**Hand-over after the visit to the kennel and pet-shop group**

They want a pet food feeder: a gravity store for dry food with a trough that the animal opens itself. It serves dogs and cats on porches and in boarding kennels while nobody is there. There is no power.

- **Volume:** 4,000 a year.
- **Store:** a full 10 kg bag at 0.48 kg a litre, so 21 litres. Kibble is 6 to 12 mm.
- **Room:** 360 wide, 300 deep and 620 mm high when shut, over everything.
- **Filling:** with its back against a wall. The lid must stay open by itself, because both hands hold the bag, and must stay shut when a dog noses it.
- **Feeding opening:** at least 240 wide and 200 mm high with the animal's head in it. The food lies at least 40 mm above the wet floor, and the trough's edge is no higher than 100 mm.
- **Closure:** the opening closes itself after each meal against small birds and rain. A cat must manage it, so 3 N at most.
- **Level:** visible without opening anything.
- **Carrying:** not over 6.5 kg empty. People will lift it full, so any one handle must hold the full weight.
- **Wall:** some kennels have rails with two 5 mm screws, level, 240 mm apart. It must hang on these as well as stand.
- **Delivery:** knocked down. The buyer puts the body together with one cross-head screwdriver.
- **Environment:** -10 to 40 °C, damp, under a roof but with driven rain. Surfaces touching food must be food-grade.
- **Cost:** 45 euros ex works, with all tooling recovered in the first 8,000.

We are a general metalware firm: cutting, folding, pressing, welding, machining and coating, here or nearby. We also buy from moulders, foundries, plastics and glass cutters, rubber and wire firms, and hardware wholesalers.

The designer's answer:

Heights are from the floor and depths from the front face, in mm.

**1. What the bag and the lifting ask**

The bag needs 21 litres. Some food may be left from before, so I allow 111 N on the inner panels. For lifting I take the feeder at its limit of 6.5 kg with 11 kg in it: (11 + 6.5) × 9.81 = 172 N. Two handles carry 86 N each, but the brief puts all 172 N on one.

**2. Store above, trough below**

A tall store behind the trough would fit: at 355 wide and 540 high it is 110 deep, which leaves 190 for the trough. But that trough needs its own roof and frame for the closure, and the cost aim speaks against more pieces. I put the store over the trough, in one box 300 × 245 × 523. A sloping baffle is the store's floor and the trough's roof. The store holds about (179 × 241 + 164 × 218 / 2 + 77 × 218) × 297 = 23 litres.

**3. Folded sheet, screwed together**

A moulded body of this size needs large tools, which 8,000 feeders would have to repay. A welded box cannot be sent knocked down. So the body is folded galvanised steel DX51D, laser-cut, with one bend radius, in white food-grade powder.

The thickness is 0.76, and 1.0 in the sides, for lifting by one handle. The body takes about 0.70 m² of sheet, 0.28 of it in the sides, so (0.42 × 0.76 + 0.28 × 1.0) × 7.85 = 4.7 kg. Sheet of 1.0 throughout would add 0.8 kg and bring the feeder to 7.1 kg, over the limit.

Two sides carry everything. Their 15 mm flanges turn inward at front, rear and foot. Front, back, baffle and trough hold 24 M5 rivet nuts, and every body screw goes in from outside. The nuts' thin heads keep the seams to 0.3, apart from small bend reliefs at the corners.

**4. A throat that the food closes itself**

A gate would be one more thing to jam. Instead the heap in the trough grows until it blocks the throat, and eating lowers it.

- The baffle falls rearward at 53°, well over the 25 to 30° at which kibble rests. A slope of 60° would cut the flap's swing to about 30°.
- It is 273 long. That leaves 48.6 between its edge and the ramp, four times a 12 mm kibble.
- From that edge the heap lies 4 to 8 under the flap's arc. With a throat of 55, a 25° heap would stand 2 inside the arc.
- The ramp rises at 26°. At 45° from the same knee the throat would close to 23.

**5. A flap that only gravity shuts**

The flap is clear acrylic, 292 × 240 × 3, on two bought stainless hinges under the baffle. It weighs 292 × 240 × 3 × 1.19 × 10⁻⁶ = 0.25 kg, or 2.45 N. Fully open at 38° it needs 2.45 × 122 / 242 × sin 38° = 0.8 N at its lower edge, before friction. A spring would only add to that. The flap overlaps the 270 opening by 11 a side, so the sides' front flanges stop it from swinging outward. The baffle stops it inward.

**6. A lid that opens against a wall**

A lid hinged at the rear must lean back to stay open, and would need about 80 behind the feeder. Mine turns at the front, 7 behind the front face, and opens 109° until its front edge lands on the sides' front flanges. It then leans about 26° past balance. It has no front skirt, which would strike the front panel. The price is that the open lid stands about 735 high before the user, who pours over it or from the side.

The lid is 1.52 steel in red powder, because it carries the bow handle and takes the open stop. Two turned bushes let it turn while their screws are tight.

**7. Two latches and a soft spring**

A latch at the rear could not be reached against the wall, and a single one at the side would let the bow handle twist the lid. So each side has a bought stainless toggle latch. Its loop pulls 1.05 past the pin's centre, which holds the lever shut. The spring is a bought EPDM edge trim with a hollow bulb, squeezed 1.3. I estimate about 65 N a side, to be tested.

The loop pulls outside the thin wall and would belly it. A backing plate inside each side spreads that pull.

**8. Handles, window and wall holes**

- Two moulded PP handles snap into the sides, recessed so that they add little width.
- A bow of stainless 304 strip, 3.0 thick, lifts the lid. It must also bear the full feeder, which strip of 1.9 would not.
- A slot of 14 × 290 in the right side shows the level from 155 to 445. Its acrylic pane lies on 0.5 of elastic adhesive: cooled from 20 to -10 °C, each end moves 306 × 58 × 10⁻⁶ × 30 / 2 = 0.27 on the steel.
- Two 6 mm knock-outs at a pitch of 240 stay shut until the feeder is hung. The wall screws go through from inside, and spacers on them, which the model leaves out, must be longer than 1.3 + 3.7 = 5.0: the back panel lies 1.3 inside the rear flanges, on which the 3.7 high screw heads stand.

**9. Making**

| Pieces | Process |
|---|---|
| Sides, front, back, baffle, trough, backing plates | laser, press brake, white powder |
| Lid | laser, press brake, red powder |
| Flap, window | laser-cut acrylic, round corners |
| Recessed handle | injection moulded, with slides for the barbs |
| Bow handle | laser-cut strip, pressed in one stroke, trimmed, pierced, polished |
| Pivot bush | turned from bar in one chucking |
| Latches, keepers, hinges, trim, adhesive, fasteners | bought |

The folds ask for reliefs at the corners and an order of bends that the punch can reach.

**10. Assembly**

In the factory:
1. Set the rivet nuts.
2. Bond the window on a jig that keeps 0.5, and let it cure.
3. Fit handles, latches with their backing plates, and trim to the sides.
4. Rivet keepers and bow to the lid.
5. Screw the hinges to flap and baffle.

At the buyer's:
1. Stand trough, baffle, front and back between the sides and drive the 24 screws.
2. Square the box on a flat floor and tighten.
3. Lay the lid on, push the bushes in and tighten their two screws.
4. Hook the latches and try the flap.

**11. Check against the brief**

- **21 litres:** met, about 23.
- **Room:** met, 325 × 264 × 555 over latches, screw heads and bow.
- **Empty mass:** to be weighed, and missed with the pieces still to come. It is 6.35 kg as drawn, and about 1.6 m² × 0.06 × 1.5 = 0.14 kg of powder brings it to 6.49. The latches' safety catches, the lid's stay and the flap's hold come on top, so their weight must come off elsewhere; where has to be worked out.
- **Opening:** met, 270 wide and about 230 high under the open flap's nuts.
- **Trough:** met. Its underside is at 50 and its edge at 80.
- **Flap force:** 0.8 N worked out; friction to be tested.
- **Birds and rain:** rain missed, birds to be tested. A gap 4 high remains under the flap, whose lower edge hangs about 15 behind the side flanges when it is let go. Rain drips off it into the food, so the trough's edge must move back behind the flap's. That alone is not enough: a wind of 5 m/s puts about 15 × 0.292 × 0.24 = 1 N on the flap and swings it some 20° inward, far past such an edge. So the flap also needs a light hold, within the 3 N. This hold and the trough left have to be worked out together, and the gap tested in driven rain.
- **Kibble to 12 mm:** to be tested. Larger rough kibble may arch, flat sticky kibble can lie on the ramp, and very slippery kibble may touch the flap after filling.
- **Filling at a wall, lid stays open:** met, but only 0.7 remains behind the lid when the rear screw heads touch the wall. I estimate that a pull of 50 N on the open lid dents its front edge. A full bag leant on it weighs 98 N, so the stay called for below must also take that load. There is no brake: let go, the lid falls with about 1.2 × 9.81 × 0.1 = 1.2 J. Friction washers at the pivots can't slow it: to take up half of the lid's 1.2 × 9.81 × 0.11 = 1.3 N·m, each would need 0.32 / (0.2 × 0.005) = 320 N on it, and with 1 of end play at each skirt no small spring keeps that up. A bought damped stay must do it; its force and a place clear of the bag have to be worked out.
- **Lid shut against a dog:** missed. I estimate only 3 N to lift a lever. A nose pushes harder, so both latches must be bought with a safety catch, and then tested. Which catch fits at the thumb piece has to be worked out with the maker.
- **Level visible:** met, from 155 to 445 through the slot; a full bag stands above it.
- **Full weight on one recessed handle:** to be tested. I estimate that a side of 0.76 yields near 180 N, a thin margin over 172 and less than the 184 N of a feeder with store and trough filled to the brim. So the sides are 1.0 thick: 180 × (1.0 / 0.76)² = 312 N in bending.
- **Full weight on the bow:** to be tested. If it all acts at the middle, I estimate that strip of 1.9 yields from about 160 N, under the 172. Strip of 3.0 raises the section modulus of the crowned bow from 5.2 to 11.9 mm³, so 160 × 11.9 / 5.2 = 366 N, above the sides' 312. The lid's sheet between bow and latches carries the same load and has still to be worked out. A full feeder still belongs on the recessed handles.
- **Wall screws:** pitch and diameter met; strength to be tested.
- **Knocked down, one screwdriver:** met. The buyer's 24 body screws and 2 pivot screws are all M5 with the same cross recess.
- **Temperature and damp:** to be tested, also with rain driven at the 1.5 gap between front panel and lid. If it wets the store, that gap needs a seal.
- **Food-grade surfaces:** powder, trim and adhesive are specified so; certificates for the other pieces are still to be collected.
- **45 euros:** not costed. Pieces, work and the tooling's share over 8,000 must be added up before release. Folded parts without drawing tools, bought latches and only small mould and press tools serve it; a second gauge for the sides does not.

Two more weak spots: the rivet nuts in the 15 mm side flanges stand only 7.5 from the cut edge, so they must be tested fully tightened and with the 111 N on the panels, and an empty feeder tips at about 62 × 120 / 523 = 14 N at the top. Where large dogs feed, it must hang on its wall screws or stand with them driven, and the buyer's instructions must say so. The strength test of these screws must cover such a dog's push.

The model that follows doesn't have four changes of design yet: the lid's damped stay, the latches' safety catches, the trough's new edge with a hold for the flap, and the weight to come off for these pieces. All hold up its release: the first keeps people from being hurt, the next two keep the lid shut and the food dry, and the last keeps the feeder within 6.5 kg.

design.py (build123d, millimetres) builds the pieces and their assembly, and ends with product, the parts list, where each made piece names the folder of its shop programs. Its other words: bodies: what moves as one, the first standing still; joins: how the copies of a body hold; joints: a tree, each at 0 in the pose drawn; after: joints that move first; holds_by: the pair that keeps a setting, or hand, or load; stops: copies that meet at the end of a range; order: each copy with the way it comes from, and how far; show: about six seconds of the product at work; bends: pressed aside as the other moves; in_place: wound, tied or threaded where it sits; carries: the load of its use; yearly: how many are made in a year; spec: the ratings, loads, sizes and flows of such a product; aside: pushed off its place meanwhile.

FILE: design.py
"""Gravity pet feeder of folded sheet steel, with a push flap and a latched lid."""
from math import acos, asin, atan2, cos, degrees, hypot, radians, tan

from build123d import *


# Folded sheet
T, R = 0.76, 0.8
SIDE_T = 1.0  # the sides bear the full feeder on one handle
FLANGE, HEM = 15, 3.5
RELIEF = 2  # a flange ends this far from the outside of the next one
M5_HOLE, M3_HOLE = 6, 3.4  # clearance holes; those for M5 take up the scatter of the bends
PLAY = 0.2
NUT_HOLE, NUT_LENGTH = 7, 10  # M5 rivet nut
NUT_HEAD_D, NUT_HEAD = 8, 0.3  # its thin-sheet head sets nearly flush, so the seams keep the food in
INSET = SIDE_T + NUT_HEAD  # from the outside of the body to the outside of an inner panel
SEAM = T + NUT_HEAD  # from there to the outside of a panel screwed behind it
RIVET_D, RIVET_HEAD, RIVET_TAIL = 3.2, 6, 2  # ISO 15983 blind rivet

# Body
WIDTH, DEPTH, HEIGHT = 300, 245, 523
MID = DEPTH / 2
TRAY_W = WIDTH - 2 * INSET
PANEL_W = TRAY_W - 2 * RELIEF
RETURN, RETURN_END = 4.5, 11  # edges of front, back and lip turn inward, for 1.5 d of metal beside the rivet nuts
SCREW_X, CROSS_SCREW_X = 141.5, 72.5
FRONT_Z, FRONT_SCREWS = 330, (378, 498)
FRONT_TOP, CORNER_TOP = HEIGHT - 1, HEIGHT - 2  # they let the lid swing past
FOOT_LIP = 8
BACK_Z, BACK_SCREWS = 90, (150, 315, 480)
WALL_HOLE, WALL_PITCH, WALL_Z = 6, 240, 480  # knock-outs for two 5 mm wall screws with spacers
WALL_CUT, WALL_BRIDGE = 0.6, 1  # they stay shut until the feeder is to be hung
SLOT_W, SLOT_H, SLOT_R, SLOT_Y, SLOT_Z = 14, 290, 4, 202, 300
WINDOW_T, WINDOW_LAP = 1.5, 8
BOND = 0.5  # the window's bed of elastic glue lets the acrylic grow on the steel

# Trough and baffle
TROUGH_Z, LIP, LIP_SCREW = 50, 30, 14
KNEE, RAMP_ANGLE, TROUGH_SCREW = 124, 26, 49
RAMP = (DEPTH - INSET - SEAM - KNEE) / cos(radians(RAMP_ANGLE))
TAB, TAB_SCREW = 18, 8  # upright flanges of baffle and ramp
BAFFLE_Z, BAFFLE_ANGLE, BAFFLE_SCREWS = 344, 53, (62, 228)
BAFFLE_L = 273
BAFFLE_HEM = 6  # stiffens the edge of the throat, on the side away from the food, and ends clear of the open flap

# Flap, on two 38 mm butt hinges
FLAP_W, FLAP_H, FLAP_T, FLAP_R, FLAP_LEAN = 292, 240, 3, 20, 4
FLAP_HOLE, WASHER_T = 4, 0.5  # the acrylic has room to grow under its washers
HINGE_X = 77
HINGE_DOWN = 21  # the fixed leaves lie under the baffle
HINGE_L, LEAF_W, LEAF_T, KNUCKLE_R, LEAF_PITCH, LEAF_HOLE = 38, 14, 1, 2, 24, 8.5

# Lid
LID_T, LID_R = 1.52, 1.3
LID_W, LID_FRONT, LID_REAR, SKIRT, SKIRT_R = 312, 15, 3, 24, 10
LID_GAP = 0.5  # the latched lid rests on its seals, this far over the steel rims
SKIRT_OUT = (LID_W - WIDTH) / 2
PIVOT_Y, PIVOT_DROP = 7, 15
PIVOT_Z = HEIGHT + LID_GAP - PIVOT_DROP
PIVOT_HEAD_D, PIVOT_HEAD = 10, 1  # flat head of the pivot's rivet nut
PIVOT_NOTCH, PIVOT_CLEAR = 10, 3  # the front panel's returns end under that nut, notched round its bulge
BUSH_D, BUSH_BORE, BUSH_CHAMFER, COLLAR_D, COLLAR_L = 8, 5.8, 0.3, 11, 1  # the bore clears the fillet under the screw's head
END_PLAY = 1  # at each skirt, for the scatter of the lid's and the body's widths
JOURNAL_L = SKIRT_OUT + END_PLAY - PIVOT_HEAD

# Rubber edge trim on each side's rim. Its hollow bulb is the latch's spring: the shut latch squeezes it with about 65 N
SEAL_Y, SEAL_L, SEAL_W, SEAL_CROWN, SEAL_LEG, SQUEEZE = 30, 210, 4, 6, 6, 1.3
BULB_D, BULB_WALL = 5, 1
RIM_Z = HEIGHT + LID_GAP + SQUEEZE - SEAL_CROWN

# Bow handle
BOW_T, BOW_L, BOW_W, BOW_FOOT_W, BOW_PITCH = 3.0, 116, 10, 11, 102
BOW_SPAN, BOW_H, BOW_CROWN = 87, 27, 8
BOW_ARCH = BOW_H / 2 + BOW_SPAN ** 2 / (8 * BOW_H)  # one arc from foot to foot

# Stock toggle latch: across, up and out from the side
LATCH_T, LATCH_R, LATCH_PLAY = 1, 1, 0.1
PIN_Z, PIN_OUT, PIN_D = 490, 7, 2.5
LEVER_W, LEVER_TILT, LEVER_RISE = 13, 14, 4.2
CHEEK_L, THUMB_D, THUMB_AT, THUMB_KICK = 25, 14, 6, 28  # the thumb piece turns out, so that a fingertip gets under it
BASE_W, BASE_L = LEVER_W - 2 * (LATCH_T + LATCH_PLAY), 37
EAR_L, EAR_R, BASE_RIVETS = 13, 3.5, (4, 22)
EYE_UP, EYE_OUT = -8, -2.6  # the loop's eyes lie 1 past centre, so its pull holds the lever shut
WIRE, LOOP_W, LOOP_R = 1.8, 20, 2.8
HOOK_UP, HOOK_W = 12, 13
KEEPER_T, KEEPER_W, KEEPER_H, KEEPER_UP, KEEPER_PITCH = 1.2, 25, 13, 14, 13
BAR_UP = HOOK_UP - (LATCH_R - WIRE / 2) - EYE_UP
BAR_OUT = SKIRT_OUT + KEEPER_T + LATCH_R - PIN_OUT - EYE_OUT
LOOP_L = hypot(BAR_UP, BAR_OUT)  # taut, with the play of pin and eyes taken up: it holds the lid down by SQUEEZE

# Backing plate inside each side, on the latch's rivets. It leads the loop's outward pull to the side's corners
BACKING_L, BACKING_H, BACKING_Z, BACKING_R = 210, 36, 458, 3
BACKING_LIP, BACKING_ANGLE = 12, 45  # the stiffening lip lies in the line of that pull, and slopes to shed the food

# Recessed handle
GRIP_Z, GRIP_L, GRIP_H, GRIP_CREST, GRIP_RIM = 390, 106, 40, 5, 2.6
POCKET_L, POCKET_H, POCKET_UP, SCOOP_R = 100, 28, -4, 15
POCKET_DEPTH, GRIP_WALL, DRAFT = 20, 2, 1.5
BARB_L, BARB_OUT, BARB_RAMP, BARB_GAP = 30, 0.8, 4, 0.4
CUTOUT_L, CUTOUT_H, CUTOUT_R = POCKET_L + 1, POCKET_H + 0.5, 3.5

# Where the moving pieces meet their stops, in degrees
FLAP_SHUT, FLAP_OPEN, LEVER_OPEN = -5.8, 33.9, 90 + LEVER_TILT
LOOP_IN, LOOP_OFF, LOOP_DOWN, DEAD_CENTRE = -20.7, 130, 159.9, 12
LID_SHUT = -degrees(LID_GAP / (DEPTH - PIVOT_Y))
LID_OPEN = degrees(acos(PIVOT_Y / hypot(PIVOT_Y + LID_FRONT, PIVOT_DROP)) + atan2(PIVOT_DROP, PIVOT_Y + LID_FRONT))

HANDS = (1, -1)  # right, left
FRONT, REAR = (0, -1, 0), (0, 1, 0)
YZ_BACK = Plane((0, 0, 0), x_dir=FRONT, z_dir=(-1, 0, 0))


def seat(x, y, z, out):
    return Location(Plane((x, y, z), z_dir=out))


def on_side(hand, z):
    """On the outside of a side panel, at mid-depth: x across, y up, z out."""
    return Location(Plane((hand * WIDTH / 2, MID, z), x_dir=(0, hand, 0), z_dir=(hand, 0, 0)))


def flange_seats(place, along):
    return [place * seat(h * TRAY_W / 2, y, FLANGE / 2, (h, 0, 0)) for y in along for h in HANDS]


# Where the pieces stand
RIGHT_AT, LEFT_AT = Pos(WIDTH / 2, 0, 0), Pos(-WIDTH / 2, 0, 0)
FRONT_AT = Pos(0, INSET, FRONT_Z)
BACK_AT = Pos(0, DEPTH - INSET, BACK_Z) * Rot(0, 0, 180)
TROUGH_AT = Pos(0, 0, TROUGH_Z)
RAMP_UP = Pos(0, KNEE, 0) * Rot(RAMP_ANGLE, 0, 0)
RAMP_TOP = (RAMP_UP * Pos(0, RAMP, 0)).position
BAFFLE_AT = Pos(0, INSET + SEAM, BAFFLE_Z) * Rot(-BAFFLE_ANGLE, 0, 0)
HINGE_AT = BAFFLE_AT * Pos(0, HINGE_DOWN, -KNUCKLE_R)
FLAP_AT = Pos(HINGE_AT.position) * Rot(90 + FLAP_LEAN, 0, 0)
WINDOW_AT = on_side(1, SLOT_Z) * Pos(SLOT_Y - MID, 0, -SIDE_T - BOND - WINDOW_T)
SEALS_AT = [Pos(h * (WIDTH - SIDE_T) / 2, SEAL_Y + SEAL_L / 2, RIM_Z) for h in HANDS]
LID_AT = Pos(0, 0, HEIGHT + LID_GAP + LID_T)
BOW_AT = LID_AT * Pos(0, MID, 0)
LATCHES = [on_side(h, PIN_Z) for h in HANDS]
BACKINGS_AT = [on_side(h, BACKING_Z) * Pos(0, 0, -SIDE_T) for h in HANDS]
PIN_AT = Pos(0, 0, PIN_OUT)  # this and the next three: on a latch's base
LEVER_AT = PIN_AT * Rot(LEVER_TILT, 0, 0)
LOOP_AT = PIN_AT * Pos(0, EYE_UP, EYE_OUT) * Rot(degrees(atan2(BAR_OUT, BAR_UP)), 0, 0)
KEEPER_AT = Pos(0, HOOK_UP, SKIRT_OUT)

# Seats of the rivet nuts, on the outside of the panel that holds them
TROUGH_NUTS = [*flange_seats(TROUGH_AT, [TROUGH_SCREW]), *flange_seats(TROUGH_AT * RAMP_UP, [TROUGH_SCREW]),
               *[seat(h * SCREW_X, INSET, TROUGH_Z + LIP_SCREW, FRONT) for h in HANDS],
               *[TROUGH_AT * Pos(RAMP_TOP) * seat(h * CROSS_SCREW_X, 0, TAB_SCREW, REAR) for h in HANDS]]
BAFFLE_NUTS = [*flange_seats(BAFFLE_AT, BAFFLE_SCREWS),
               *[seat(h * CROSS_SCREW_X, INSET + SEAM, BAFFLE_Z + TAB_SCREW, FRONT) for h in HANDS]]
FRONT_NUTS = [seat(h * SCREW_X, INSET, z, FRONT) for z in FRONT_SCREWS for h in HANDS]
BACK_NUTS = [seat(h * SCREW_X, DEPTH - INSET, z, REAR) for z in BACK_SCREWS for h in HANDS]
BODY_NUTS = TROUGH_NUTS + BAFFLE_NUTS + FRONT_NUTS + BACK_NUTS
PIVOT_NUTS = [seat(h * WIDTH / 2, PIVOT_Y, PIVOT_Z, (h, 0, 0)) for h in HANDS]

# Seats of the small screws and rivets, under their heads
LEAF_XS = [h * HINGE_X + k * LEAF_PITCH / 2 for h in HANDS for k in HANDS]
LEAF_SEAT = Pos(0, -LEAF_HOLE, KNUCKLE_R - LEAF_T) * Rot(180, 0, 0)
HINGE_SEATS = [HINGE_AT * Pos(x, 0, 0) * LEAF_SEAT for x in LEAF_XS]
FLAP_SEATS = [FLAP_AT * Pos(x, 0, 0) * LEAF_SEAT for x in LEAF_XS]
BOW_SEATS = [BOW_AT * Pos(h * BOW_PITCH / 2, 0, BOW_T) for h in HANDS]
BASE_SEATS = [latch * Pos(0, -y, -SIDE_T - T) * Rot(180, 0, 0) for latch in LATCHES for y in BASE_RIVETS]
KEEPER_SEATS = [latch * KEEPER_AT * Pos(h * KEEPER_PITCH / 2, KEEPER_UP, KEEPER_T) for latch in LATCHES for h in HANDS]


def folded(plane, path, width, t=T, r=R, curl=0, tail=HEM):
    """Sheet whose outside follows a left-turning path, and ends in a curl of so many degrees."""
    points = [Vector(p) for p in path]
    with BuildPart() as sheet:
        with BuildSketch(plane):
            with BuildLine():
                at = points[0]
                for a, b, c in zip(points, points[1:], points[2:]):
                    way, turn = (b - a).normalized(), (b - a).get_angle(c - b)
                    run = Line(at, b - way * (r + t) * tan(radians(turn / 2)))
                    at = JernArc(run @ 1, way, r + t, turn) @ 1
                run = Line(at, points[-1])
                if curl:
                    arc = JernArc(run @ 1, run % 1, r + t, curl)
                    PolarLine(arc @ 1, tail, direction=arc % 1)
                offset(amount=t, side=Side.LEFT)
            make_face()
        extrude(amount=width / 2, both=True)
    return sheet.part


def channel(width, height, start, end, t=T, r=R):
    """A U of these outside sizes on z = 0, from y = start to end."""
    path = [(-width / 2, height), (-width / 2, 0), (width / 2, 0), (width / 2, height)]
    return folded(Plane.XZ.offset(-(start + end) / 2), path, end - start, t, r)


def returns(low, high):
    """An upright panel on y = 0 from z = low to high, with both edges turned inward along the sides."""
    return Rot(-90, 0, 0) * channel(TRAY_W, RETURN, -high, -low)


def holes(place, seats, d, reach=5):
    """Cuts a hole at each seat in the piece that stands at place."""
    with Locations(*[place.inverse() * s for s in seats]):
        Cylinder(d / 2, 2 * reach, mode=Mode.SUBTRACT)


def side_panel(hand):
    """Wall and leg in one, flanged inward at the front, the rear and the foot."""
    place = RIGHT_AT if hand > 0 else LEFT_AT
    with BuildPart() as side:
        add(folded(Plane.XY.offset((HEIGHT + RELIEF) / 2), [(-FLANGE, 0), (0, 0), (0, DEPTH), (-FLANGE, DEPTH)], HEIGHT - RELIEF, SIDE_T))  # rear flange
        with BuildSketch(Plane.YZ):  # cut back round the pivot
            Polygon((0, CORNER_TOP), (RELIEF, CORNER_TOP), (PIVOT_Y, HEIGHT), (0, HEIGHT), align=None)
        extrude(amount=-FLANGE, mode=Mode.SUBTRACT)
        add(folded(Plane.XZ.offset(-MID), [(-FLANGE, FOOT_LIP), (-FLANGE, 0), (0, 0), (0, FLANGE)], DEPTH - 2 * RELIEF, SIDE_T))
        fillet([e for e in side.edges().filter_by(Axis.Y).group_by(Axis.X)[0] if e.length < 2 * T], 1.5)
        with BuildSketch(Plane.YZ):
            with Locations((MID, GRIP_Z + POCKET_UP)):
                RectangleRounded(CUTOUT_L, CUTOUT_H, CUTOUT_R)
            with Locations((SEAL_Y, RIM_Z)):  # notch for the seal
                Rectangle(SEAL_L, SEAL_CROWN, align=Align.MIN)
            if hand > 0:
                with Locations((SLOT_Y, SLOT_Z)):
                    RectangleRounded(SLOT_W, SLOT_H, SLOT_R)
        extrude(amount=-SIDE_T, mode=Mode.SUBTRACT)
        if hand < 0:
            mirror(about=Plane.YZ, mode=Mode.REPLACE)
        holes(place, BODY_NUTS, M5_HOLE)
        holes(place, PIVOT_NUTS, NUT_HOLE)
        holes(place, BASE_SEATS, M3_HOLE)
    return side.part


def make_right_side():
    return side_panel(1)


def make_left_side():  # without the slot
    return side_panel(-1)


def make_front_panel():
    height = FRONT_TOP - FRONT_Z
    with BuildPart() as panel:  # hemmed inward at both ends
        add(folded(Plane.YZ, [(0, height / 2), (0, R + T)], PANEL_W, curl=180))
        add(folded(YZ_BACK, [(0, height / 2), (0, height - R - T)], PANEL_W, curl=180))
        add(returns(FRONT_SCREWS[0] - RETURN_END - FRONT_Z, PIVOT_Z - PIVOT_CLEAR - FRONT_Z))
        holes(FRONT_AT, PIVOT_NUTS, PIVOT_NOTCH, reach=2 * INSET)
        holes(FRONT_AT, FRONT_NUTS, NUT_HOLE)
        holes(FRONT_AT, BAFFLE_NUTS[-2:], M5_HOLE)
    return panel.part


def make_back_panel():
    with BuildPart() as panel:
        add(folded(YZ_BACK, [(0, 0), (0, HEIGHT - BACK_Z - R - T)], PANEL_W, curl=180))
        add(returns(BACK_SCREWS[0] - RETURN_END - BACK_Z, BACK_SCREWS[-1] + RETURN_END - BACK_Z))
        holes(BACK_AT, BACK_NUTS, NUT_HOLE)
        holes(BACK_AT, TROUGH_NUTS[-2:], M5_HOLE)
        with BuildSketch(Plane.XZ):
            with Locations(*[(h * WALL_PITCH / 2, WALL_Z - BACK_Z) for h in HANDS]):
                Circle(WALL_HOLE / 2)
                Circle(WALL_HOLE / 2 - WALL_CUT, mode=Mode.SUBTRACT)
                Rectangle(2 * WALL_HOLE, WALL_BRIDGE, mode=Mode.SUBTRACT)
        extrude(amount=-T, mode=Mode.SUBTRACT)
    return panel.part


def make_baffle():
    tab = Vector(0, TAB).rotate(Axis.Z, BAFFLE_ANGLE)
    with BuildPart() as baffle:
        add(folded(Plane.YZ, [tab, (0, 0), (BAFFLE_L / 2, 0)], PANEL_W))
        add(folded(YZ_BACK, [(-BAFFLE_L / 2, T), (R + T - BAFFLE_L, T)], PANEL_W, curl=180, tail=BAFFLE_HEM))
        add(channel(TRAY_W, FLANGE, RELIEF / 2, BAFFLE_L - BAFFLE_HEM - 2 * RELIEF))
        holes(BAFFLE_AT, BAFFLE_NUTS, NUT_HOLE)
        holes(BAFFLE_AT, HINGE_SEATS, M3_HOLE)
    return baffle.part


def make_trough():
    path = [(INSET, LIP / 2), (INSET, 0), (KNEE, 0), (RAMP_TOP.Y, RAMP_TOP.Z), (RAMP_TOP.Y, RAMP_TOP.Z + TAB)]
    mitre = RAMP_UP * Rot(-RAMP_ANGLE / 2, 0, 0)
    with BuildPart() as trough:
        add(channel(TRAY_W, FLANGE, INSET + RETURN + RELIEF / 4, KNEE - RELIEF / 2))  # side flanges, mitred at the knee
        add(RAMP_UP * channel(TRAY_W, FLANGE, RELIEF / 2, RAMP - R - T))
        with Locations(mitre):
            Box(WIDTH, RELIEF / 2, 2 * FLANGE, align=(Align.CENTER, Align.CENTER, Align.MIN), mode=Mode.SUBTRACT)
        add(folded(Plane.YZ, path, PANEL_W))
        # the lip reaches behind the front flanges, and is hemmed inward under the pet's throat
        add(folded(YZ_BACK, [(-INSET, 2 * RELIEF), (-INSET, LIP - R - T)], PANEL_W, curl=180))
        add(Pos(0, INSET, LIP_SCREW) * returns(-RETURN_END, RETURN_END))
        holes(TROUGH_AT, TROUGH_NUTS, NUT_HOLE)
    return trough.part


def make_lid():
    rear = DEPTH + LID_REAR
    with BuildPart() as lid:
        add(Rot(0, 180, 0) * channel(LID_W, SKIRT, -LID_FRONT, rear - 1.5 * RELIEF, LID_T, LID_R))
        add(folded(Plane.YZ, [(rear, -FLANGE), (rear, 0), (MID, 0)], LID_W - 3 * RELIEF, LID_T, LID_R))  # rear skirt
        fillet(lid.edges().filter_by(Axis.X).group_by(Axis.Z)[0], SKIRT_R)
        fillet(lid.edges().filter_by(Axis.Y).filter_by_position(Axis.Z, -FLANGE - T, -FLANGE + T), SKIRT_R)
        holes(LID_AT, PIVOT_NUTS, BUSH_D + 2 * PLAY, reach=SKIRT_OUT + T)
        holes(LID_AT, BOW_SEATS, M3_HOLE)
        holes(LID_AT, KEEPER_SEATS, M3_HOLE)
    return lid.part


def make_pivot_bush():  # it goes in from outside; the screw clamps it to the rivet nut, and the skirt turns on its journal
    with BuildPart() as bush:
        Cylinder(BUSH_D / 2, JOURNAL_L, align=(Align.CENTER, Align.CENTER, Align.MIN))
        with Locations((0, 0, JOURNAL_L)):
            Cylinder(COLLAR_D / 2, COLLAR_L, align=(Align.CENTER, Align.CENTER, Align.MIN))
        chamfer(bush.edges().sort_by(Axis.Z)[0], BUSH_CHAMFER)
        Hole(BUSH_BORE / 2)
    return bush.part


def make_seal():  # drawn free
    with BuildPart() as seal:
        with BuildSketch(Plane.XZ):
            bulb_z = SEAL_CROWN - BULB_D / 2
            with Locations((0, bulb_z)):
                RectangleRounded(SEAL_W, bulb_z + SEAL_LEG, 0.5, align=(Align.CENTER, Align.MAX))
                Circle(BULB_D / 2)
                Circle(BULB_D / 2 - BULB_WALL, mode=Mode.SUBTRACT)
            Rectangle(SIDE_T, SEAL_LEG, align=(Align.CENTER, Align.MAX), mode=Mode.SUBTRACT)
        extrude(amount=SEAL_L / 2 - PLAY, both=True)
    return seal.part


def make_backing_plate():
    lip = Vector(-BACKING_LIP, 0).rotate(Axis.Z, BACKING_ANGLE)
    with BuildPart() as plate:
        add(folded(Plane.YZ, [(BACKING_H, 0), (0, 0), lip], BACKING_L))
        ends = plate.edges().filter_by(GeomType.LINE).filter_by(lambda e: e.length < 2 * T).sort_by(Axis.Y)
        fillet(ends[:2] + ends[-2:], BACKING_R)
        holes(BACKINGS_AT[0], BASE_SEATS[:2], M3_HOLE)
    return plate.part

def bow_form(rise):
    """All that lies under the bow's underside (rise 0) or its top (rise BOW_T)."""
    with BuildPart() as form:
        with BuildSketch(Plane.XY):
            with Locations((BOW_ARCH - BOW_CROWN, 0)):
                Circle(BOW_CROWN + rise)
            Rectangle(BOW_ARCH - BOW_CROWN, 2 * (BOW_CROWN + rise), align=(Align.MIN, Align.CENTER))
            Rectangle(3 * BOW_ARCH, BOW_FOOT_W + 3, mode=Mode.INTERSECT)
        revolve(axis=Axis.Y)
    with BuildPart() as body:
        add(Pos(0, 0, BOW_H - BOW_ARCH) * Rot(0, 90, 0) * form.part)
        split(bisect_by=Plane.XY.offset(rise - 1))
        with Locations((0, 0, rise)):
            Box(BOW_L + 30, BOW_FOOT_W + 3, 10 + rise, align=(Align.CENTER, Align.CENTER, Align.MAX))
        feet = body.edges().filter_by(GeomType.BSPLINE).filter_by_position(Axis.Z, rise - 0.1, rise + 0.1)
        fillet(feet, 2 * BOW_T - rise)
    return body.part


def bow_outline():
    with BuildSketch() as outline:
        RectangleRounded(BOW_L, BOW_FOOT_W, 4)
        waist = (BOW_FOOT_W - BOW_W) / 2
        radius = waist / 2 + BOW_SPAN ** 2 / (8 * waist)
        with Locations(*[(0, h * (radius + BOW_W / 2)) for h in HANDS]):
            Circle(radius, mode=Mode.SUBTRACT)
    return outline.sketch


def make_bow_handle():
    with BuildPart() as bow:
        add(bow_form(BOW_T))
        add(bow_form(0), mode=Mode.SUBTRACT)
        extrude(bow_outline(), 2 * BOW_H, both=True, mode=Mode.INTERSECT)
        holes(BOW_AT, BOW_SEATS, M3_HOLE)
    return bow.part

def make_latch_base():
    with BuildPart() as base:
        with BuildSketch():
            with Locations((0, EAR_L / 2)):
                RectangleRounded(LEVER_W, BASE_L + EAR_L / 2, 1, align=(Align.CENTER, Align.MAX))
        extrude(amount=LATCH_T)
        with BuildSketch(Plane.YZ.offset(BASE_W / 2 - LATCH_T)):  # ear: its shoulder stops the open lever
            Rectangle(EAR_L, PIN_OUT, align=(Align.CENTER, Align.MIN))
            with Locations((0, PIN_OUT)):
                Circle(EAR_R)
        extrude(amount=LATCH_T)
        with BuildSketch(Plane.XY.offset(PIN_OUT)):  # the pin is fast in the ears, and headed outside the lever
            cheek = LEVER_W / 2 + LATCH_PLAY
            Polygon((0, 0), (cheek + 1, 0), (cheek + 1, 1), (cheek + 0.4, 2.2), (cheek, 2.2), (cheek, PIN_D / 2), (0, PIN_D / 2), align=None)
        revolve(axis=Axis(PIN_AT.position, (1, 0, 0)))
        mirror(about=Plane.YZ)
        holes(LATCHES[0], BASE_SEATS[:2], M3_HOLE, reach=2 * (T + LATCH_T))
    return base.part


def make_latch_lever():
    top, root = LEVER_RISE + LATCH_T, LEVER_RISE - LATCH_R
    flat = LEVER_W - 2 * (LATCH_T + LATCH_R)
    sole = [(y, (LATCH_T - PIN_OUT) / cos(radians(LEVER_TILT)) - y * tan(radians(LEVER_TILT))) for y in (-CHEEK_L, EYE_UP + 1)]
    with BuildPart() as lever:
        add(Pos(0, 0, top) * Rot(0, 180, 0) * channel(LEVER_W, top - root + 0.5, -CHEEK_L, 0, LATCH_T, LATCH_R))
        with BuildSketch(Plane.YZ.offset(LEVER_W / 2 - LATCH_T), Plane.YZ.offset(-LEVER_W / 2)):  # cheeks: they land on the base
            Polygon((0, root), (-CHEEK_L, root), *sole, (0, -root), align=None)
            Circle(root)
        extrude(amount=LATCH_T)
        with BuildSketch(Pos(0, -CHEEK_L, LEVER_RISE) * Rot(-THUMB_KICK, 0, 0)):  # thumb piece
            with Locations((0, -THUMB_AT)):
                Circle(THUMB_D / 2)
            split(bisect_by=Plane.XZ)
        extrude(amount=LATCH_T)
        add(folded(YZ_BACK, [(1, top), (-0.3, top)], flat - 1, LATCH_T, LEVER_RISE, curl=60, tail=1))  # nose
        holes(LEVER_AT, [PIN_AT * Pos(0, LATCH_PLAY / 2, 0) * Rot(0, 90, 0)], PIN_D + LATCH_PLAY, reach=LEVER_W)
        holes(LEVER_AT, [LOOP_AT * Pos(0, -LATCH_PLAY / 2, 0) * Rot(0, 90, 0)], WIRE + LATCH_PLAY, reach=LEVER_W)
    return lever.part


def make_latch_loop():  # a closed ring, butt-welded between the lever's cheeks
    x = LOOP_W / 2
    with BuildPart() as loop:
        with BuildLine():
            FilletPolyline((0, 0), (x, 0), (x, LOOP_L), (0, LOOP_L), radius=LOOP_R)
        with BuildSketch(Plane.YZ):
            Circle(WIRE / 2)
        sweep()
        mirror(about=Plane.YZ)
    return loop.part


def make_keeper():
    with BuildPart() as keeper:
        with BuildSketch() as plate:
            with Locations((0, KEEPER_UP)):
                Ellipse(KEEPER_W / 2, KEEPER_H / 2)
            Rectangle(HOOK_W, KEEPER_UP, align=(Align.CENTER, Align.MIN))
            fillet(plate.vertices().filter_by_position(Axis.Y, 1, KEEPER_UP - 1), 3)
        extrude(amount=KEEPER_T)
        add(folded(YZ_BACK, [(-1, 0), (0, 0)], HOOK_W, KEEPER_T, LATCH_R, curl=170, tail=1.5))
        holes(LATCHES[0] * KEEPER_AT, KEEPER_SEATS[:2], M3_HOLE)
    return keeper.part


def make_flap():
    with BuildPart() as flap:
        with BuildSketch(Plane.XY.offset(KNUCKLE_R)) as pane:
            with Locations((0, -KNUCKLE_R)):
                Rectangle(FLAP_W, FLAP_H, align=(Align.CENTER, Align.MAX))
            fillet(pane.vertices().group_by(Axis.Y)[0], FLAP_R)
            fillet(pane.vertices().group_by(Axis.Y)[-1], 3)
        extrude(amount=FLAP_T)
        holes(FLAP_AT, FLAP_SEATS, FLAP_HOLE)
    return flap.part


def make_window():
    with BuildPart() as window:
        with BuildSketch():
            RectangleRounded(SLOT_W + 2 * WINDOW_LAP, SLOT_H + 2 * WINDOW_LAP, SLOT_R)
        extrude(amount=WINDOW_T)
    return window.part


def make_window_bond():  # as cured: it fills the whole lap, so that no crumbs get behind the pane
    with BuildPart() as bond:
        with BuildSketch():
            RectangleRounded(SLOT_W + 2 * WINDOW_LAP, SLOT_H + 2 * WINDOW_LAP, SLOT_R)
            RectangleRounded(SLOT_W, SLOT_H, SLOT_R, mode=Mode.SUBTRACT)
        extrude(amount=BOND)
    return bond.part


def pocket(inset, top):
    """The scoop of the side handle from z = top down, inset from its outside."""
    grow = 2 * (top * tan(radians(DRAFT)) - inset)
    with BuildPart() as scoop:
        with BuildSketch(Plane.XY.offset(top)):
            with Locations((0, POCKET_UP)):
                Rectangle(POCKET_L + grow, POCKET_H + grow)
        extrude(amount=inset - top - POCKET_DEPTH, taper=DRAFT)
        fillet(scoop.edges().group_by(Axis.Z)[0].sort_by(Axis.Y)[0], SCOOP_R - inset)
        fillet([e for e in scoop.edges() if e.center().Z < top - 1 and (abs(e.center().X) > 1 or e.center().Y > 0)], 3 - inset)
    return scoop.part


def grip_face(lower):
    """All that lies under the roof-shaped face of the side handle."""
    h, crest = GRIP_H / 2, POCKET_UP + POCKET_H / 2 - GRIP_WALL + 1
    with BuildPart() as roof:
        with BuildSketch(Plane.YZ):
            Polygon((-h, 0), (h, 0), (h, GRIP_RIM - lower), (crest, GRIP_CREST - lower), (-h, GRIP_RIM - lower), align=None)
        extrude(amount=GRIP_L, both=True)
    return roof.part


def make_side_handle():
    with BuildPart() as panel:  # the face is sunk inside a raised frame
        with BuildSketch():
            RectangleRounded(POCKET_L - 2 * GRIP_WALL + 2, GRIP_H - 5, 1.5)
        extrude(amount=GRIP_CREST, taper=-DRAFT)
        add(grip_face(1), mode=Mode.SUBTRACT)
    with BuildPart() as grip:
        with BuildSketch():
            RectangleRounded(GRIP_L, GRIP_H, 3)
        extrude(amount=GRIP_CREST + 1, taper=2 * DRAFT)
        add(grip_face(0), mode=Mode.INTERSECT)
        crest = grip.edges().filter_by(Axis.X).sort_by(Axis.Z)[-1]
        fillet([e for e in grip.edges() if e.bounding_box().min.Z > 1 and e != crest], 1)
        add(panel.part, mode=Mode.SUBTRACT)
        add(pocket(0, 0))
        with BuildSketch(Plane.YZ):  # barbs that spring out behind the sheet
            catch, root, tip = -SIDE_T - BARB_GAP, POCKET_UP + POCKET_H / 2 - 1, POCKET_UP + POCKET_H / 2 + BARB_OUT
            Polygon((root, catch), (root, catch - BARB_RAMP - 1), (tip, catch - 0.5), (tip, catch), align=None)
            mirror(about=Plane.YZ.offset(POCKET_UP))
        extrude(amount=BARB_L / 2, both=True)
        add(pocket(GRIP_WALL, GRIP_CREST), mode=Mode.SUBTRACT)
    return grip.part


def make_hinge_leaf(knuckles):
    pitch = HINGE_L / 5
    with BuildPart() as leaf:
        with Locations((0, -KNUCKLE_R - PLAY, KNUCKLE_R)):
            Box(HINGE_L, LEAF_W - KNUCKLE_R - PLAY, LEAF_T, align=(Align.CENTER, Align.MAX, Align.MAX))
        with BuildSketch(*[Plane.YZ.offset(k * pitch) for k in knuckles]):
            Circle(KNUCKLE_R)
            with Locations((0, KNUCKLE_R)):
                Rectangle(LEAF_HOLE, LEAF_T, align=(Align.MAX, Align.MAX))
        extrude(amount=(pitch - PLAY / 2) / 2, both=True)
        if 0 in knuckles:  # the pin is fast in the fixed leaf
            Cylinder(KNUCKLE_R - LEAF_T - 0.05, HINGE_L - PLAY, rotation=(0, 90, 0))
        else:
            Cylinder(KNUCKLE_R - LEAF_T, HINGE_L, rotation=(0, 90, 0), mode=Mode.SUBTRACT)
        holes(Pos(), [Pos(h * LEAF_PITCH / 2, 0, 0) * LEAF_SEAT for h in HANDS], M3_HOLE)
    return leaf.part


def make_rivet_nut(head_d, head, t=T):  # as set in sheet of thickness t
    with BuildPart() as nut:
        with BuildSketch(Plane.XZ):
            body, bulge = NUT_HOLE / 2, 4.25
            Polygon((2.5, -NUT_LENGTH), (body, -NUT_LENGTH), (body, -t - 2), (bulge, -t - 1.2), (bulge, -t), (body, -t),
                    (body, 0), (head_d / 2, 0), (head_d / 2, head), (2.5, head), align=None)
        revolve(axis=Axis.Z)
    return nut.part


def make_rivet(grip):  # as set
    with BuildPart() as rivet:
        Cylinder(RIVET_HEAD / 2, 1, align=(Align.CENTER, Align.CENTER, Align.MIN))
        fillet(rivet.edges().sort_by(Axis.Z)[-1], 0.9)
        Cylinder(RIVET_D / 2, grip, align=(Align.CENTER, Align.CENTER, Align.MAX))
        with Locations((0, 0, -grip)):
            Cone(RIVET_D / 2, 0.7 * RIVET_D, RIVET_TAIL, align=(Align.CENTER, Align.CENTER, Align.MAX))
        Cylinder(0.9, 2, mode=Mode.SUBTRACT)  # where the mandrel broke off
    return rivet.part


def make_screw(d, length):  # ISO 7045
    head_d, head_h = {3: (5.6, 2.4), 5: (9.5, 3.7)}[d]
    with BuildPart() as screw:
        Cylinder(head_d / 2, head_h, align=(Align.CENTER, Align.CENTER, Align.MIN))
        fillet(screw.edges().sort_by(Axis.Z)[-1], 0.6 * head_h)
        Cylinder(d / 2, length, align=(Align.CENTER, Align.CENTER, Align.MAX))
        with BuildSketch(Plane.XY.offset(head_h)):
            Rectangle(0.9 * d, 0.2 * d)
            Rectangle(0.2 * d, 0.9 * d)
        extrude(amount=-head_h / 2, mode=Mode.SUBTRACT)
    return screw.part


def make_nut():  # ISO 10511 M3, with a nylon insert
    d, flats, hexagon, height = 3, 5.5, 2.4, 4
    with BuildPart() as nut:
        with BuildSketch():
            RegularPolygon(flats / 2, 6, major_radius=False)
        extrude(amount=hexagon)
        Cylinder(0.45 * flats, height, align=(Align.CENTER, Align.CENTER, Align.MIN))
        Hole(d / 2)
    return nut.part


def make_washer():  # ISO 7089 M3
    with BuildPart() as washer:
        Cylinder(3.5, WASHER_T, align=(Align.CENTER, Align.CENTER, Align.MIN))
        Hole(1.6)
    return washer.part


def under(seats, grip):
    return [s * Pos(0, 0, -grip) * Rot(180, 0, 0) for s in seats]


if __name__ == "__main__":
    rivet_nut, nut, bush, grip = make_rivet_nut(NUT_HEAD_D, NUT_HEAD), make_nut(), make_pivot_bush(), make_side_handle()
    m5x10, m3x8, m3x10, washer = make_screw(5, 10), make_screw(3, 8), make_screw(3, 10), make_washer()
    fixed_leaf, flap_leaf = make_hinge_leaf((-2, 0, 2)), make_hinge_leaf((-1, 1))
    assembly = Compound(children=[
        RIGHT_AT * make_right_side(),  # Right side-1
        LEFT_AT * make_left_side(),  # Left side-1
        FRONT_AT * make_front_panel(),  # Front panel-1
        BACK_AT * make_back_panel(),  # Back panel-1
        BAFFLE_AT * make_baffle(),  # Baffle-1
        TROUGH_AT * make_trough(),  # Trough-1
        WINDOW_AT * make_window(),  # Window-1
        WINDOW_AT * Pos(0, 0, WINDOW_T) * make_window_bond(),  # Window bond-1
        *[on_side(h, GRIP_Z) * grip for h in HANDS],  # Side handle
        FLAP_AT * make_flap(),  # Flap-1
        *[HINGE_AT * Pos(h * HINGE_X, 0, 0) * fixed_leaf for h in HANDS],  # Fixed leaf
        *[FLAP_AT * Pos(h * HINGE_X, 0, 0) * flap_leaf for h in HANDS],  # Flap leaf
        LID_AT * make_lid(),  # Lid-1
        *[s * Pos(0, 0, PIVOT_HEAD) * bush for s in PIVOT_NUTS],  # Pivot bush
        *[s * make_seal() for s in SEALS_AT],  # Seal
        BOW_AT * make_bow_handle(),  # Bow handle-1
        *[latch * KEEPER_AT * make_keeper() for latch in LATCHES],  # Keeper
        *[latch * make_latch_base() for latch in LATCHES],  # Latch base
        *[latch * LEVER_AT * make_latch_lever() for latch in LATCHES],  # Latch lever
        *[latch * LOOP_AT * make_latch_loop() for latch in LATCHES],  # Latch loop
        *[s * make_backing_plate() for s in BACKINGS_AT],  # Backing plate
        *[s * make_rivet(SIDE_T + T + LATCH_T) for s in BASE_SEATS],  # Latch rivet
        *[s * make_rivet(KEEPER_T + LID_T) for s in KEEPER_SEATS],  # Keeper rivet
        *[s * make_rivet(BOW_T + LID_T) for s in BOW_SEATS],  # Bow rivet
        *[s * rivet_nut for s in BODY_NUTS],  # Rivet nut
        *[s * make_rivet_nut(PIVOT_HEAD_D, PIVOT_HEAD, SIDE_T) for s in PIVOT_NUTS],  # Pivot nut
        *[s * Pos(0, 0, SEAM if abs(s.position.X) < SCREW_X - 1 else INSET) * m5x10 for s in BODY_NUTS],  # Body screw
        *[s * Pos(0, 0, PIVOT_HEAD + JOURNAL_L + COLLAR_L) * make_screw(5, 16) for s in PIVOT_NUTS],  # Pivot screw
        *[s * m3x8 for s in HINGE_SEATS],  # Small screw
        *[s * m3x10 for s in FLAP_SEATS],  # Flap screw
        *[s * washer for s in under(FLAP_SEATS, LEAF_T + FLAP_T)],  # Washer
        *[s * nut for s in under(HINGE_SEATS, LEAF_T + T)],  # Nut
        *[s * nut for s in under(FLAP_SEATS, LEAF_T + FLAP_T + WASHER_T)],  # Nut
    ])


def copies(name, first, last):
    return [f"{name}-{k}" for k in range(first, last + 1)]


def made(folder, material, finish):
    return {"folder": folder, "material": material, "finish": finish}


def put(names, way, travel=30):
    return {"put": names, "from": way, "travel": travel}


def each(name, first, seats, sign=1):
    """One step for each fastener, along the axis of its seat."""
    return [put([f"{name}-{first + k}"], s.z_axis.direction * sign, 20) for k, s in enumerate(seats)]


STEEL, STAINLESS, WHITE = "galvanised steel DX51D", "stainless steel 304", "#f1f2f5 paint"
HINGE = "butt hinge 38 x 28, stainless, reverse assembled"
LATCH = {"bought": "toggle latch 55 x 22, stainless, welded loop, 400 N", "material": STAINLESS, "finish": "stainless steel"}
RIVET = {"bought": "blind rivet ISO 15983 3.2 x 6", "material": STAINLESS, "finish": "stainless steel", "set": True}
RIVET_NUT = {"material": "steel", "finish": WHITE, "set": True,
             "threads": [{"male": False, "d": 5, "pitch": 0.8, "from": [0, 0, -3], "to": [0, 0, -NUT_LENGTH]}]}
NUT_PANELS = (["Trough-1"] * len(TROUGH_NUTS) + ["Baffle-1"] * len(BAFFLE_NUTS) + ["Front panel-1"] * len(FRONT_NUTS)
              + ["Back panel-1"] * len(BACK_NUTS))
SIDES = {1: "Right side-1", 2: "Left side-1"}
OUT = {k: latch.z_axis.direction for k, latch in zip(SIDES, LATCHES)}


def with_nuts(panel):
    return [{"put": [panel]}] + [step for step, p in zip(each("Rivet nut", 1, BODY_NUTS), NUT_PANELS) if p == panel]


def with_fittings(k, *window):
    return [{"put": [SIDES[k]]}, *window, put([f"Pivot nut-{k}"], OUT[k]), put([f"Side handle-{k}"], OUT[k]),
            put([f"Latch base-{k}", f"Latch lever-{k}", f"Latch loop-{k}"], OUT[k]), put([f"Backing plate-{k}"], -OUT[k]),
            *each("Latch rivet", 2 * k - 1, BASE_SEATS[2 * k - 2:2 * k]), put([f"Seal-{k}"], [0, 0, 1])]


def latch_joints(k, latch):
    """In use the lever goes first, then the loop swings off, then the lid rises. Shut, the loop's pull holds the lever past centre."""
    return [{"name": f"lever {k}", "type": "hinge", "on": "body", "moves": f"lever {k}", "at": (latch * PIN_AT).position,
             "axis": -latch.x_axis.direction, "range": [0, LEVER_OPEN], "holds_by": "hand", "after": {f"loop {k}": LOOP_OFF}},
            {"name": f"loop {k}", "type": "hinge", "on": f"lever {k}", "moves": f"loop {k}", "at": (latch * LOOP_AT).position,
             "axis": latch.x_axis.direction, "range": [LOOP_IN, LOOP_DOWN], "holds_by": "hand", "after": {"lid": LID_OPEN}}]


def both(**angles):
    return {f"{joint} {k}": angle for joint, angle in angles.items() for k in SIDES}


def drawn(lever):
    eye_out = Vector(EYE_UP, EYE_OUT).rotate(Axis.Z, -lever).Y
    loop = lever + degrees(asin((BAR_OUT + EYE_OUT - eye_out) / LOOP_L) - atan2(BAR_OUT, BAR_UP))
    return {"move": both(lever=lever, loop=loop) | {"lid": LID_SHUT / 2 * (lever == DEAD_CENTRE)}, "seconds": 0.15, "steady": True}


STROKE = [drawn(lever) for lever in (0, DEAD_CENTRE, 35, 55, 70, 90)]

product = {
    "name": "Gravity pet feeder",
    "yearly": 4000,

    "pieces": {
        "Right side": made("right_side", STEEL, WHITE),
        "Left side": made("left_side", STEEL, WHITE),
        "Front panel": made("front_panel", STEEL, WHITE),
        "Back panel": made("back_panel", STEEL, WHITE),
        "Baffle": made("baffle", STEEL, WHITE),
        "Trough": made("trough", STEEL, WHITE),
        "Backing plate": made("backing_plate", STEEL, WHITE),
        "Lid": made("lid", STEEL, "#c8202a paint"),
        "Flap": made("flap", "acrylic", "clear"),
        "Window": made("window", "acrylic", "#55575a clear"),
        "Side handle": made("side_handle", "PP", "black plastic"),
        "Bow handle": made("bow_handle", STAINLESS, "stainless steel"),
        "Pivot bush": made("pivot_bush", "stainless steel 303", "stainless steel"),
        "Latch base": LATCH,
        "Latch lever": LATCH,
        "Latch loop": LATCH | {"material": "stainless spring steel 301"},
        "Keeper": LATCH | {"bought": "keeper 25 x 23 for toggle latch, stainless"},
        "Seal": {"bought": "edge trim for 1.0 sheet with hollow top bulb 5 x 1, food-grade EPDM, 50 Shore A",
                 "material": "rubber EPDM", "finish": "black rubber"},
        "Window bond": {"bought": "elastic MS polymer adhesive, food-grade, grey, 3 ml", "material": "rubber", "finish": "#55575a plastic"},
        "Fixed leaf": {"bought": HINGE, "material": STAINLESS, "finish": "stainless steel"},
        "Flap leaf": {"bought": HINGE, "material": STAINLESS, "finish": "stainless steel"},
        "Rivet nut": RIVET_NUT | {"bought": "rivet nut M5, knurled, thin-sheet head 8, hole 7"},
        "Pivot nut": RIVET_NUT | {"bought": "rivet nut M5, knurled, flat head 10, hole 7"},
        "Latch rivet": RIVET,
        "Keeper rivet": RIVET,
        "Bow rivet": RIVET | {"bought": "blind rivet ISO 15983 3.2 x 8"},
        "Body screw": {"bought": "ISO7045 M5x10", "finish": "zinc steel"},
        "Pivot screw": {"bought": "ISO7045 M5x16", "finish": "zinc steel"},
        "Small screw": {"bought": "ISO7045 M3x8", "finish": "stainless steel"},
        "Flap screw": {"bought": "ISO7045 M3x10", "finish": "stainless steel"},
        "Washer": {"bought": "ISO7089 M3", "finish": "stainless steel"},
        "Nut": {"bought": "ISO10511 M3", "finish": "stainless steel"},
    },
    "bodies": {
        "body": ["Right side-1"],
        "flap": ["Flap-1", *copies("Flap leaf", 1, 2), *copies("Flap screw", 1, 4), *copies("Washer", 1, 4), *copies("Nut", 5, 8)],
        "lid": ["Lid-1", "Bow handle-1", *copies("Bow rivet", 1, 2), *copies("Keeper", 1, 2), *copies("Keeper rivet", 1, 4)],
        **{f"{part} {k}": [f"Latch {part}-{k}"] for part in ("lever", "loop") for k in SIDES},
    },
    "joins": [
        *[[f"Rivet nut-{k}", panel, "crimp"] for k, panel in enumerate(NUT_PANELS, 1)],
        *[[f"Pivot nut-{k}", side, "crimp"] for k, side in SIDES.items()],
        *[[rivet, f"Latch base-{k}", "stake"] for k in SIDES for rivet in copies("Latch rivet", 2 * k - 1, 2 * k)],
        *[[rivet, "Lid-1", "stake"] for rivet in copies("Keeper rivet", 1, 4) + copies("Bow rivet", 1, 2)],
        *[[f"Seal-{k}", side, "glue"] for k, side in SIDES.items()],
        *[[f"Side handle-{k}", side, "snap"] for k, side in SIDES.items()],
        *[["Window bond-1", piece, "glue"] for piece in ("Right side-1", "Window-1")],  # on primed faces; a jig sets its thickness
    ],
    "joints": [
        {"name": "flap", "type": "hinge", "on": "body", "moves": "flap", "at": HINGE_AT.position, "axis": [1, 0, 0],
         "range": [FLAP_SHUT, FLAP_OPEN], "holds_by": "hand"},
        *[joint for k, latch in zip(SIDES, LATCHES) for joint in latch_joints(k, latch)],
        # it turns freely: open, it leans 26 degrees past balance with its front edge on the flanges; shut, the latches hold it
        {"name": "lid", "type": "hinge", "on": "body", "moves": "lid", "at": PIVOT_NUTS[0].position, "axis": [1, 0, 0],
         "range": [LID_SHUT, LID_OPEN], "holds_by": "hand", "after": both(lever=90, loop=LOOP_OFF)},
    ],
    "bends": [[f"Seal-{k}", "Lid-1"] for k in SIDES],

    "stops": [
        {"joint": "flap", "at": FLAP_SHUT, "between": ["Flap-1", "Right side-1"]},
        {"joint": "flap", "at": FLAP_OPEN, "between": ["Flap-1", "Baffle-1"]},
        *[{"joint": f"lever {k}", "at": at, "between": [f"Latch lever-{k}", f"Latch base-{k}"]} for k in SIDES for at in (0, LEVER_OPEN)],
        *[{"joint": f"loop {k}", "at": at, "between": [f"Latch loop-{k}", stop]}
          for k, side in SIDES.items() for at, stop in ((LOOP_IN, side), (LOOP_DOWN, f"Latch lever-{k}"))],
        *[{"joint": "lid", "at": at, "between": ["Lid-1", "Right side-1"]} for at in (LID_SHUT, LID_OPEN)],
    ],
    "order": [
        {"group": "right", "steps": with_fittings(1, {"put": ["Window bond-1"], "in_place": "poured"}, put(["Window-1"], [-1, 0, 0]))},
        {"group": "flap", "steps": [
            {"put": ["Flap-1"]}, put(["Flap leaf-1", "Fixed leaf-1"], [0, 1, 0]), put(["Flap leaf-2", "Fixed leaf-2"], [0, 1, 0]),
            *each("Flap screw", 1, FLAP_SEATS), *each("Washer", 1, FLAP_SEATS, -1), *each("Nut", 5, FLAP_SEATS, -1)]},
        {"group": "baffle", "steps": [
            *with_nuts("Baffle-1"), put(["@flap"], [0, -1, 0], 200), *each("Small screw", 1, HINGE_SEATS), *each("Nut", 1, HINGE_SEATS, -1)]},
        {"group": "trough", "steps": with_nuts("Trough-1")},
        {"group": "front", "steps": with_nuts("Front panel-1")},
        {"group": "back", "steps": with_nuts("Back panel-1")},
        {"group": "lid", "steps": [
            {"put": ["Lid-1"]}, *[put([f"Keeper-{k}"], OUT[k]) for k in SIDES], *each("Keeper rivet", 1, KEEPER_SEATS),
            put(["Bow handle-1"], [0, 0, 1]), *each("Bow rivet", 1, BOW_SEATS)]},
        *with_fittings(2),
        *[put([f"@{group}"], [1, 0, 0], WIDTH) for group in ("trough", "baffle", "front", "back", "right")],
        *each("Body screw", 1, BODY_NUTS),
        put(["@lid"], [0, 0, 1], 40) | {"aside": {f"Latch loop-{k}": OUT[k] * 15 for k in SIDES}},  # the loops are swung out
        *each("Pivot bush", 1, PIVOT_NUTS), *each("Pivot screw", 1, PIVOT_NUTS),
    ],
    "show": [
        {"move": {"flap": 32}, "seconds": 0.9}, {"move": {"flap": 0}, "seconds": 0.7},
        *STROKE[1:], {"move": both(loop=LOOP_OFF), "seconds": 0.3},
        {"move": {"lid": LID_OPEN}, "seconds": 1.3}, {"move": {"lid": 0}, "seconds": 1.2}, *STROKE[::-1],
    ],
    "carries": [{"on": ["Baffle-1", "Trough-1"], "newtons": 111}],  # 11.3 kg of food
    "spec": {"size": [325, 264, 555], "grams": 6350,
             "loads": [{"on": handle, "newtons": 172, "way": [0, 0, 1]} for handle in ("Side handle-1", "Bow handle-1")]},
}
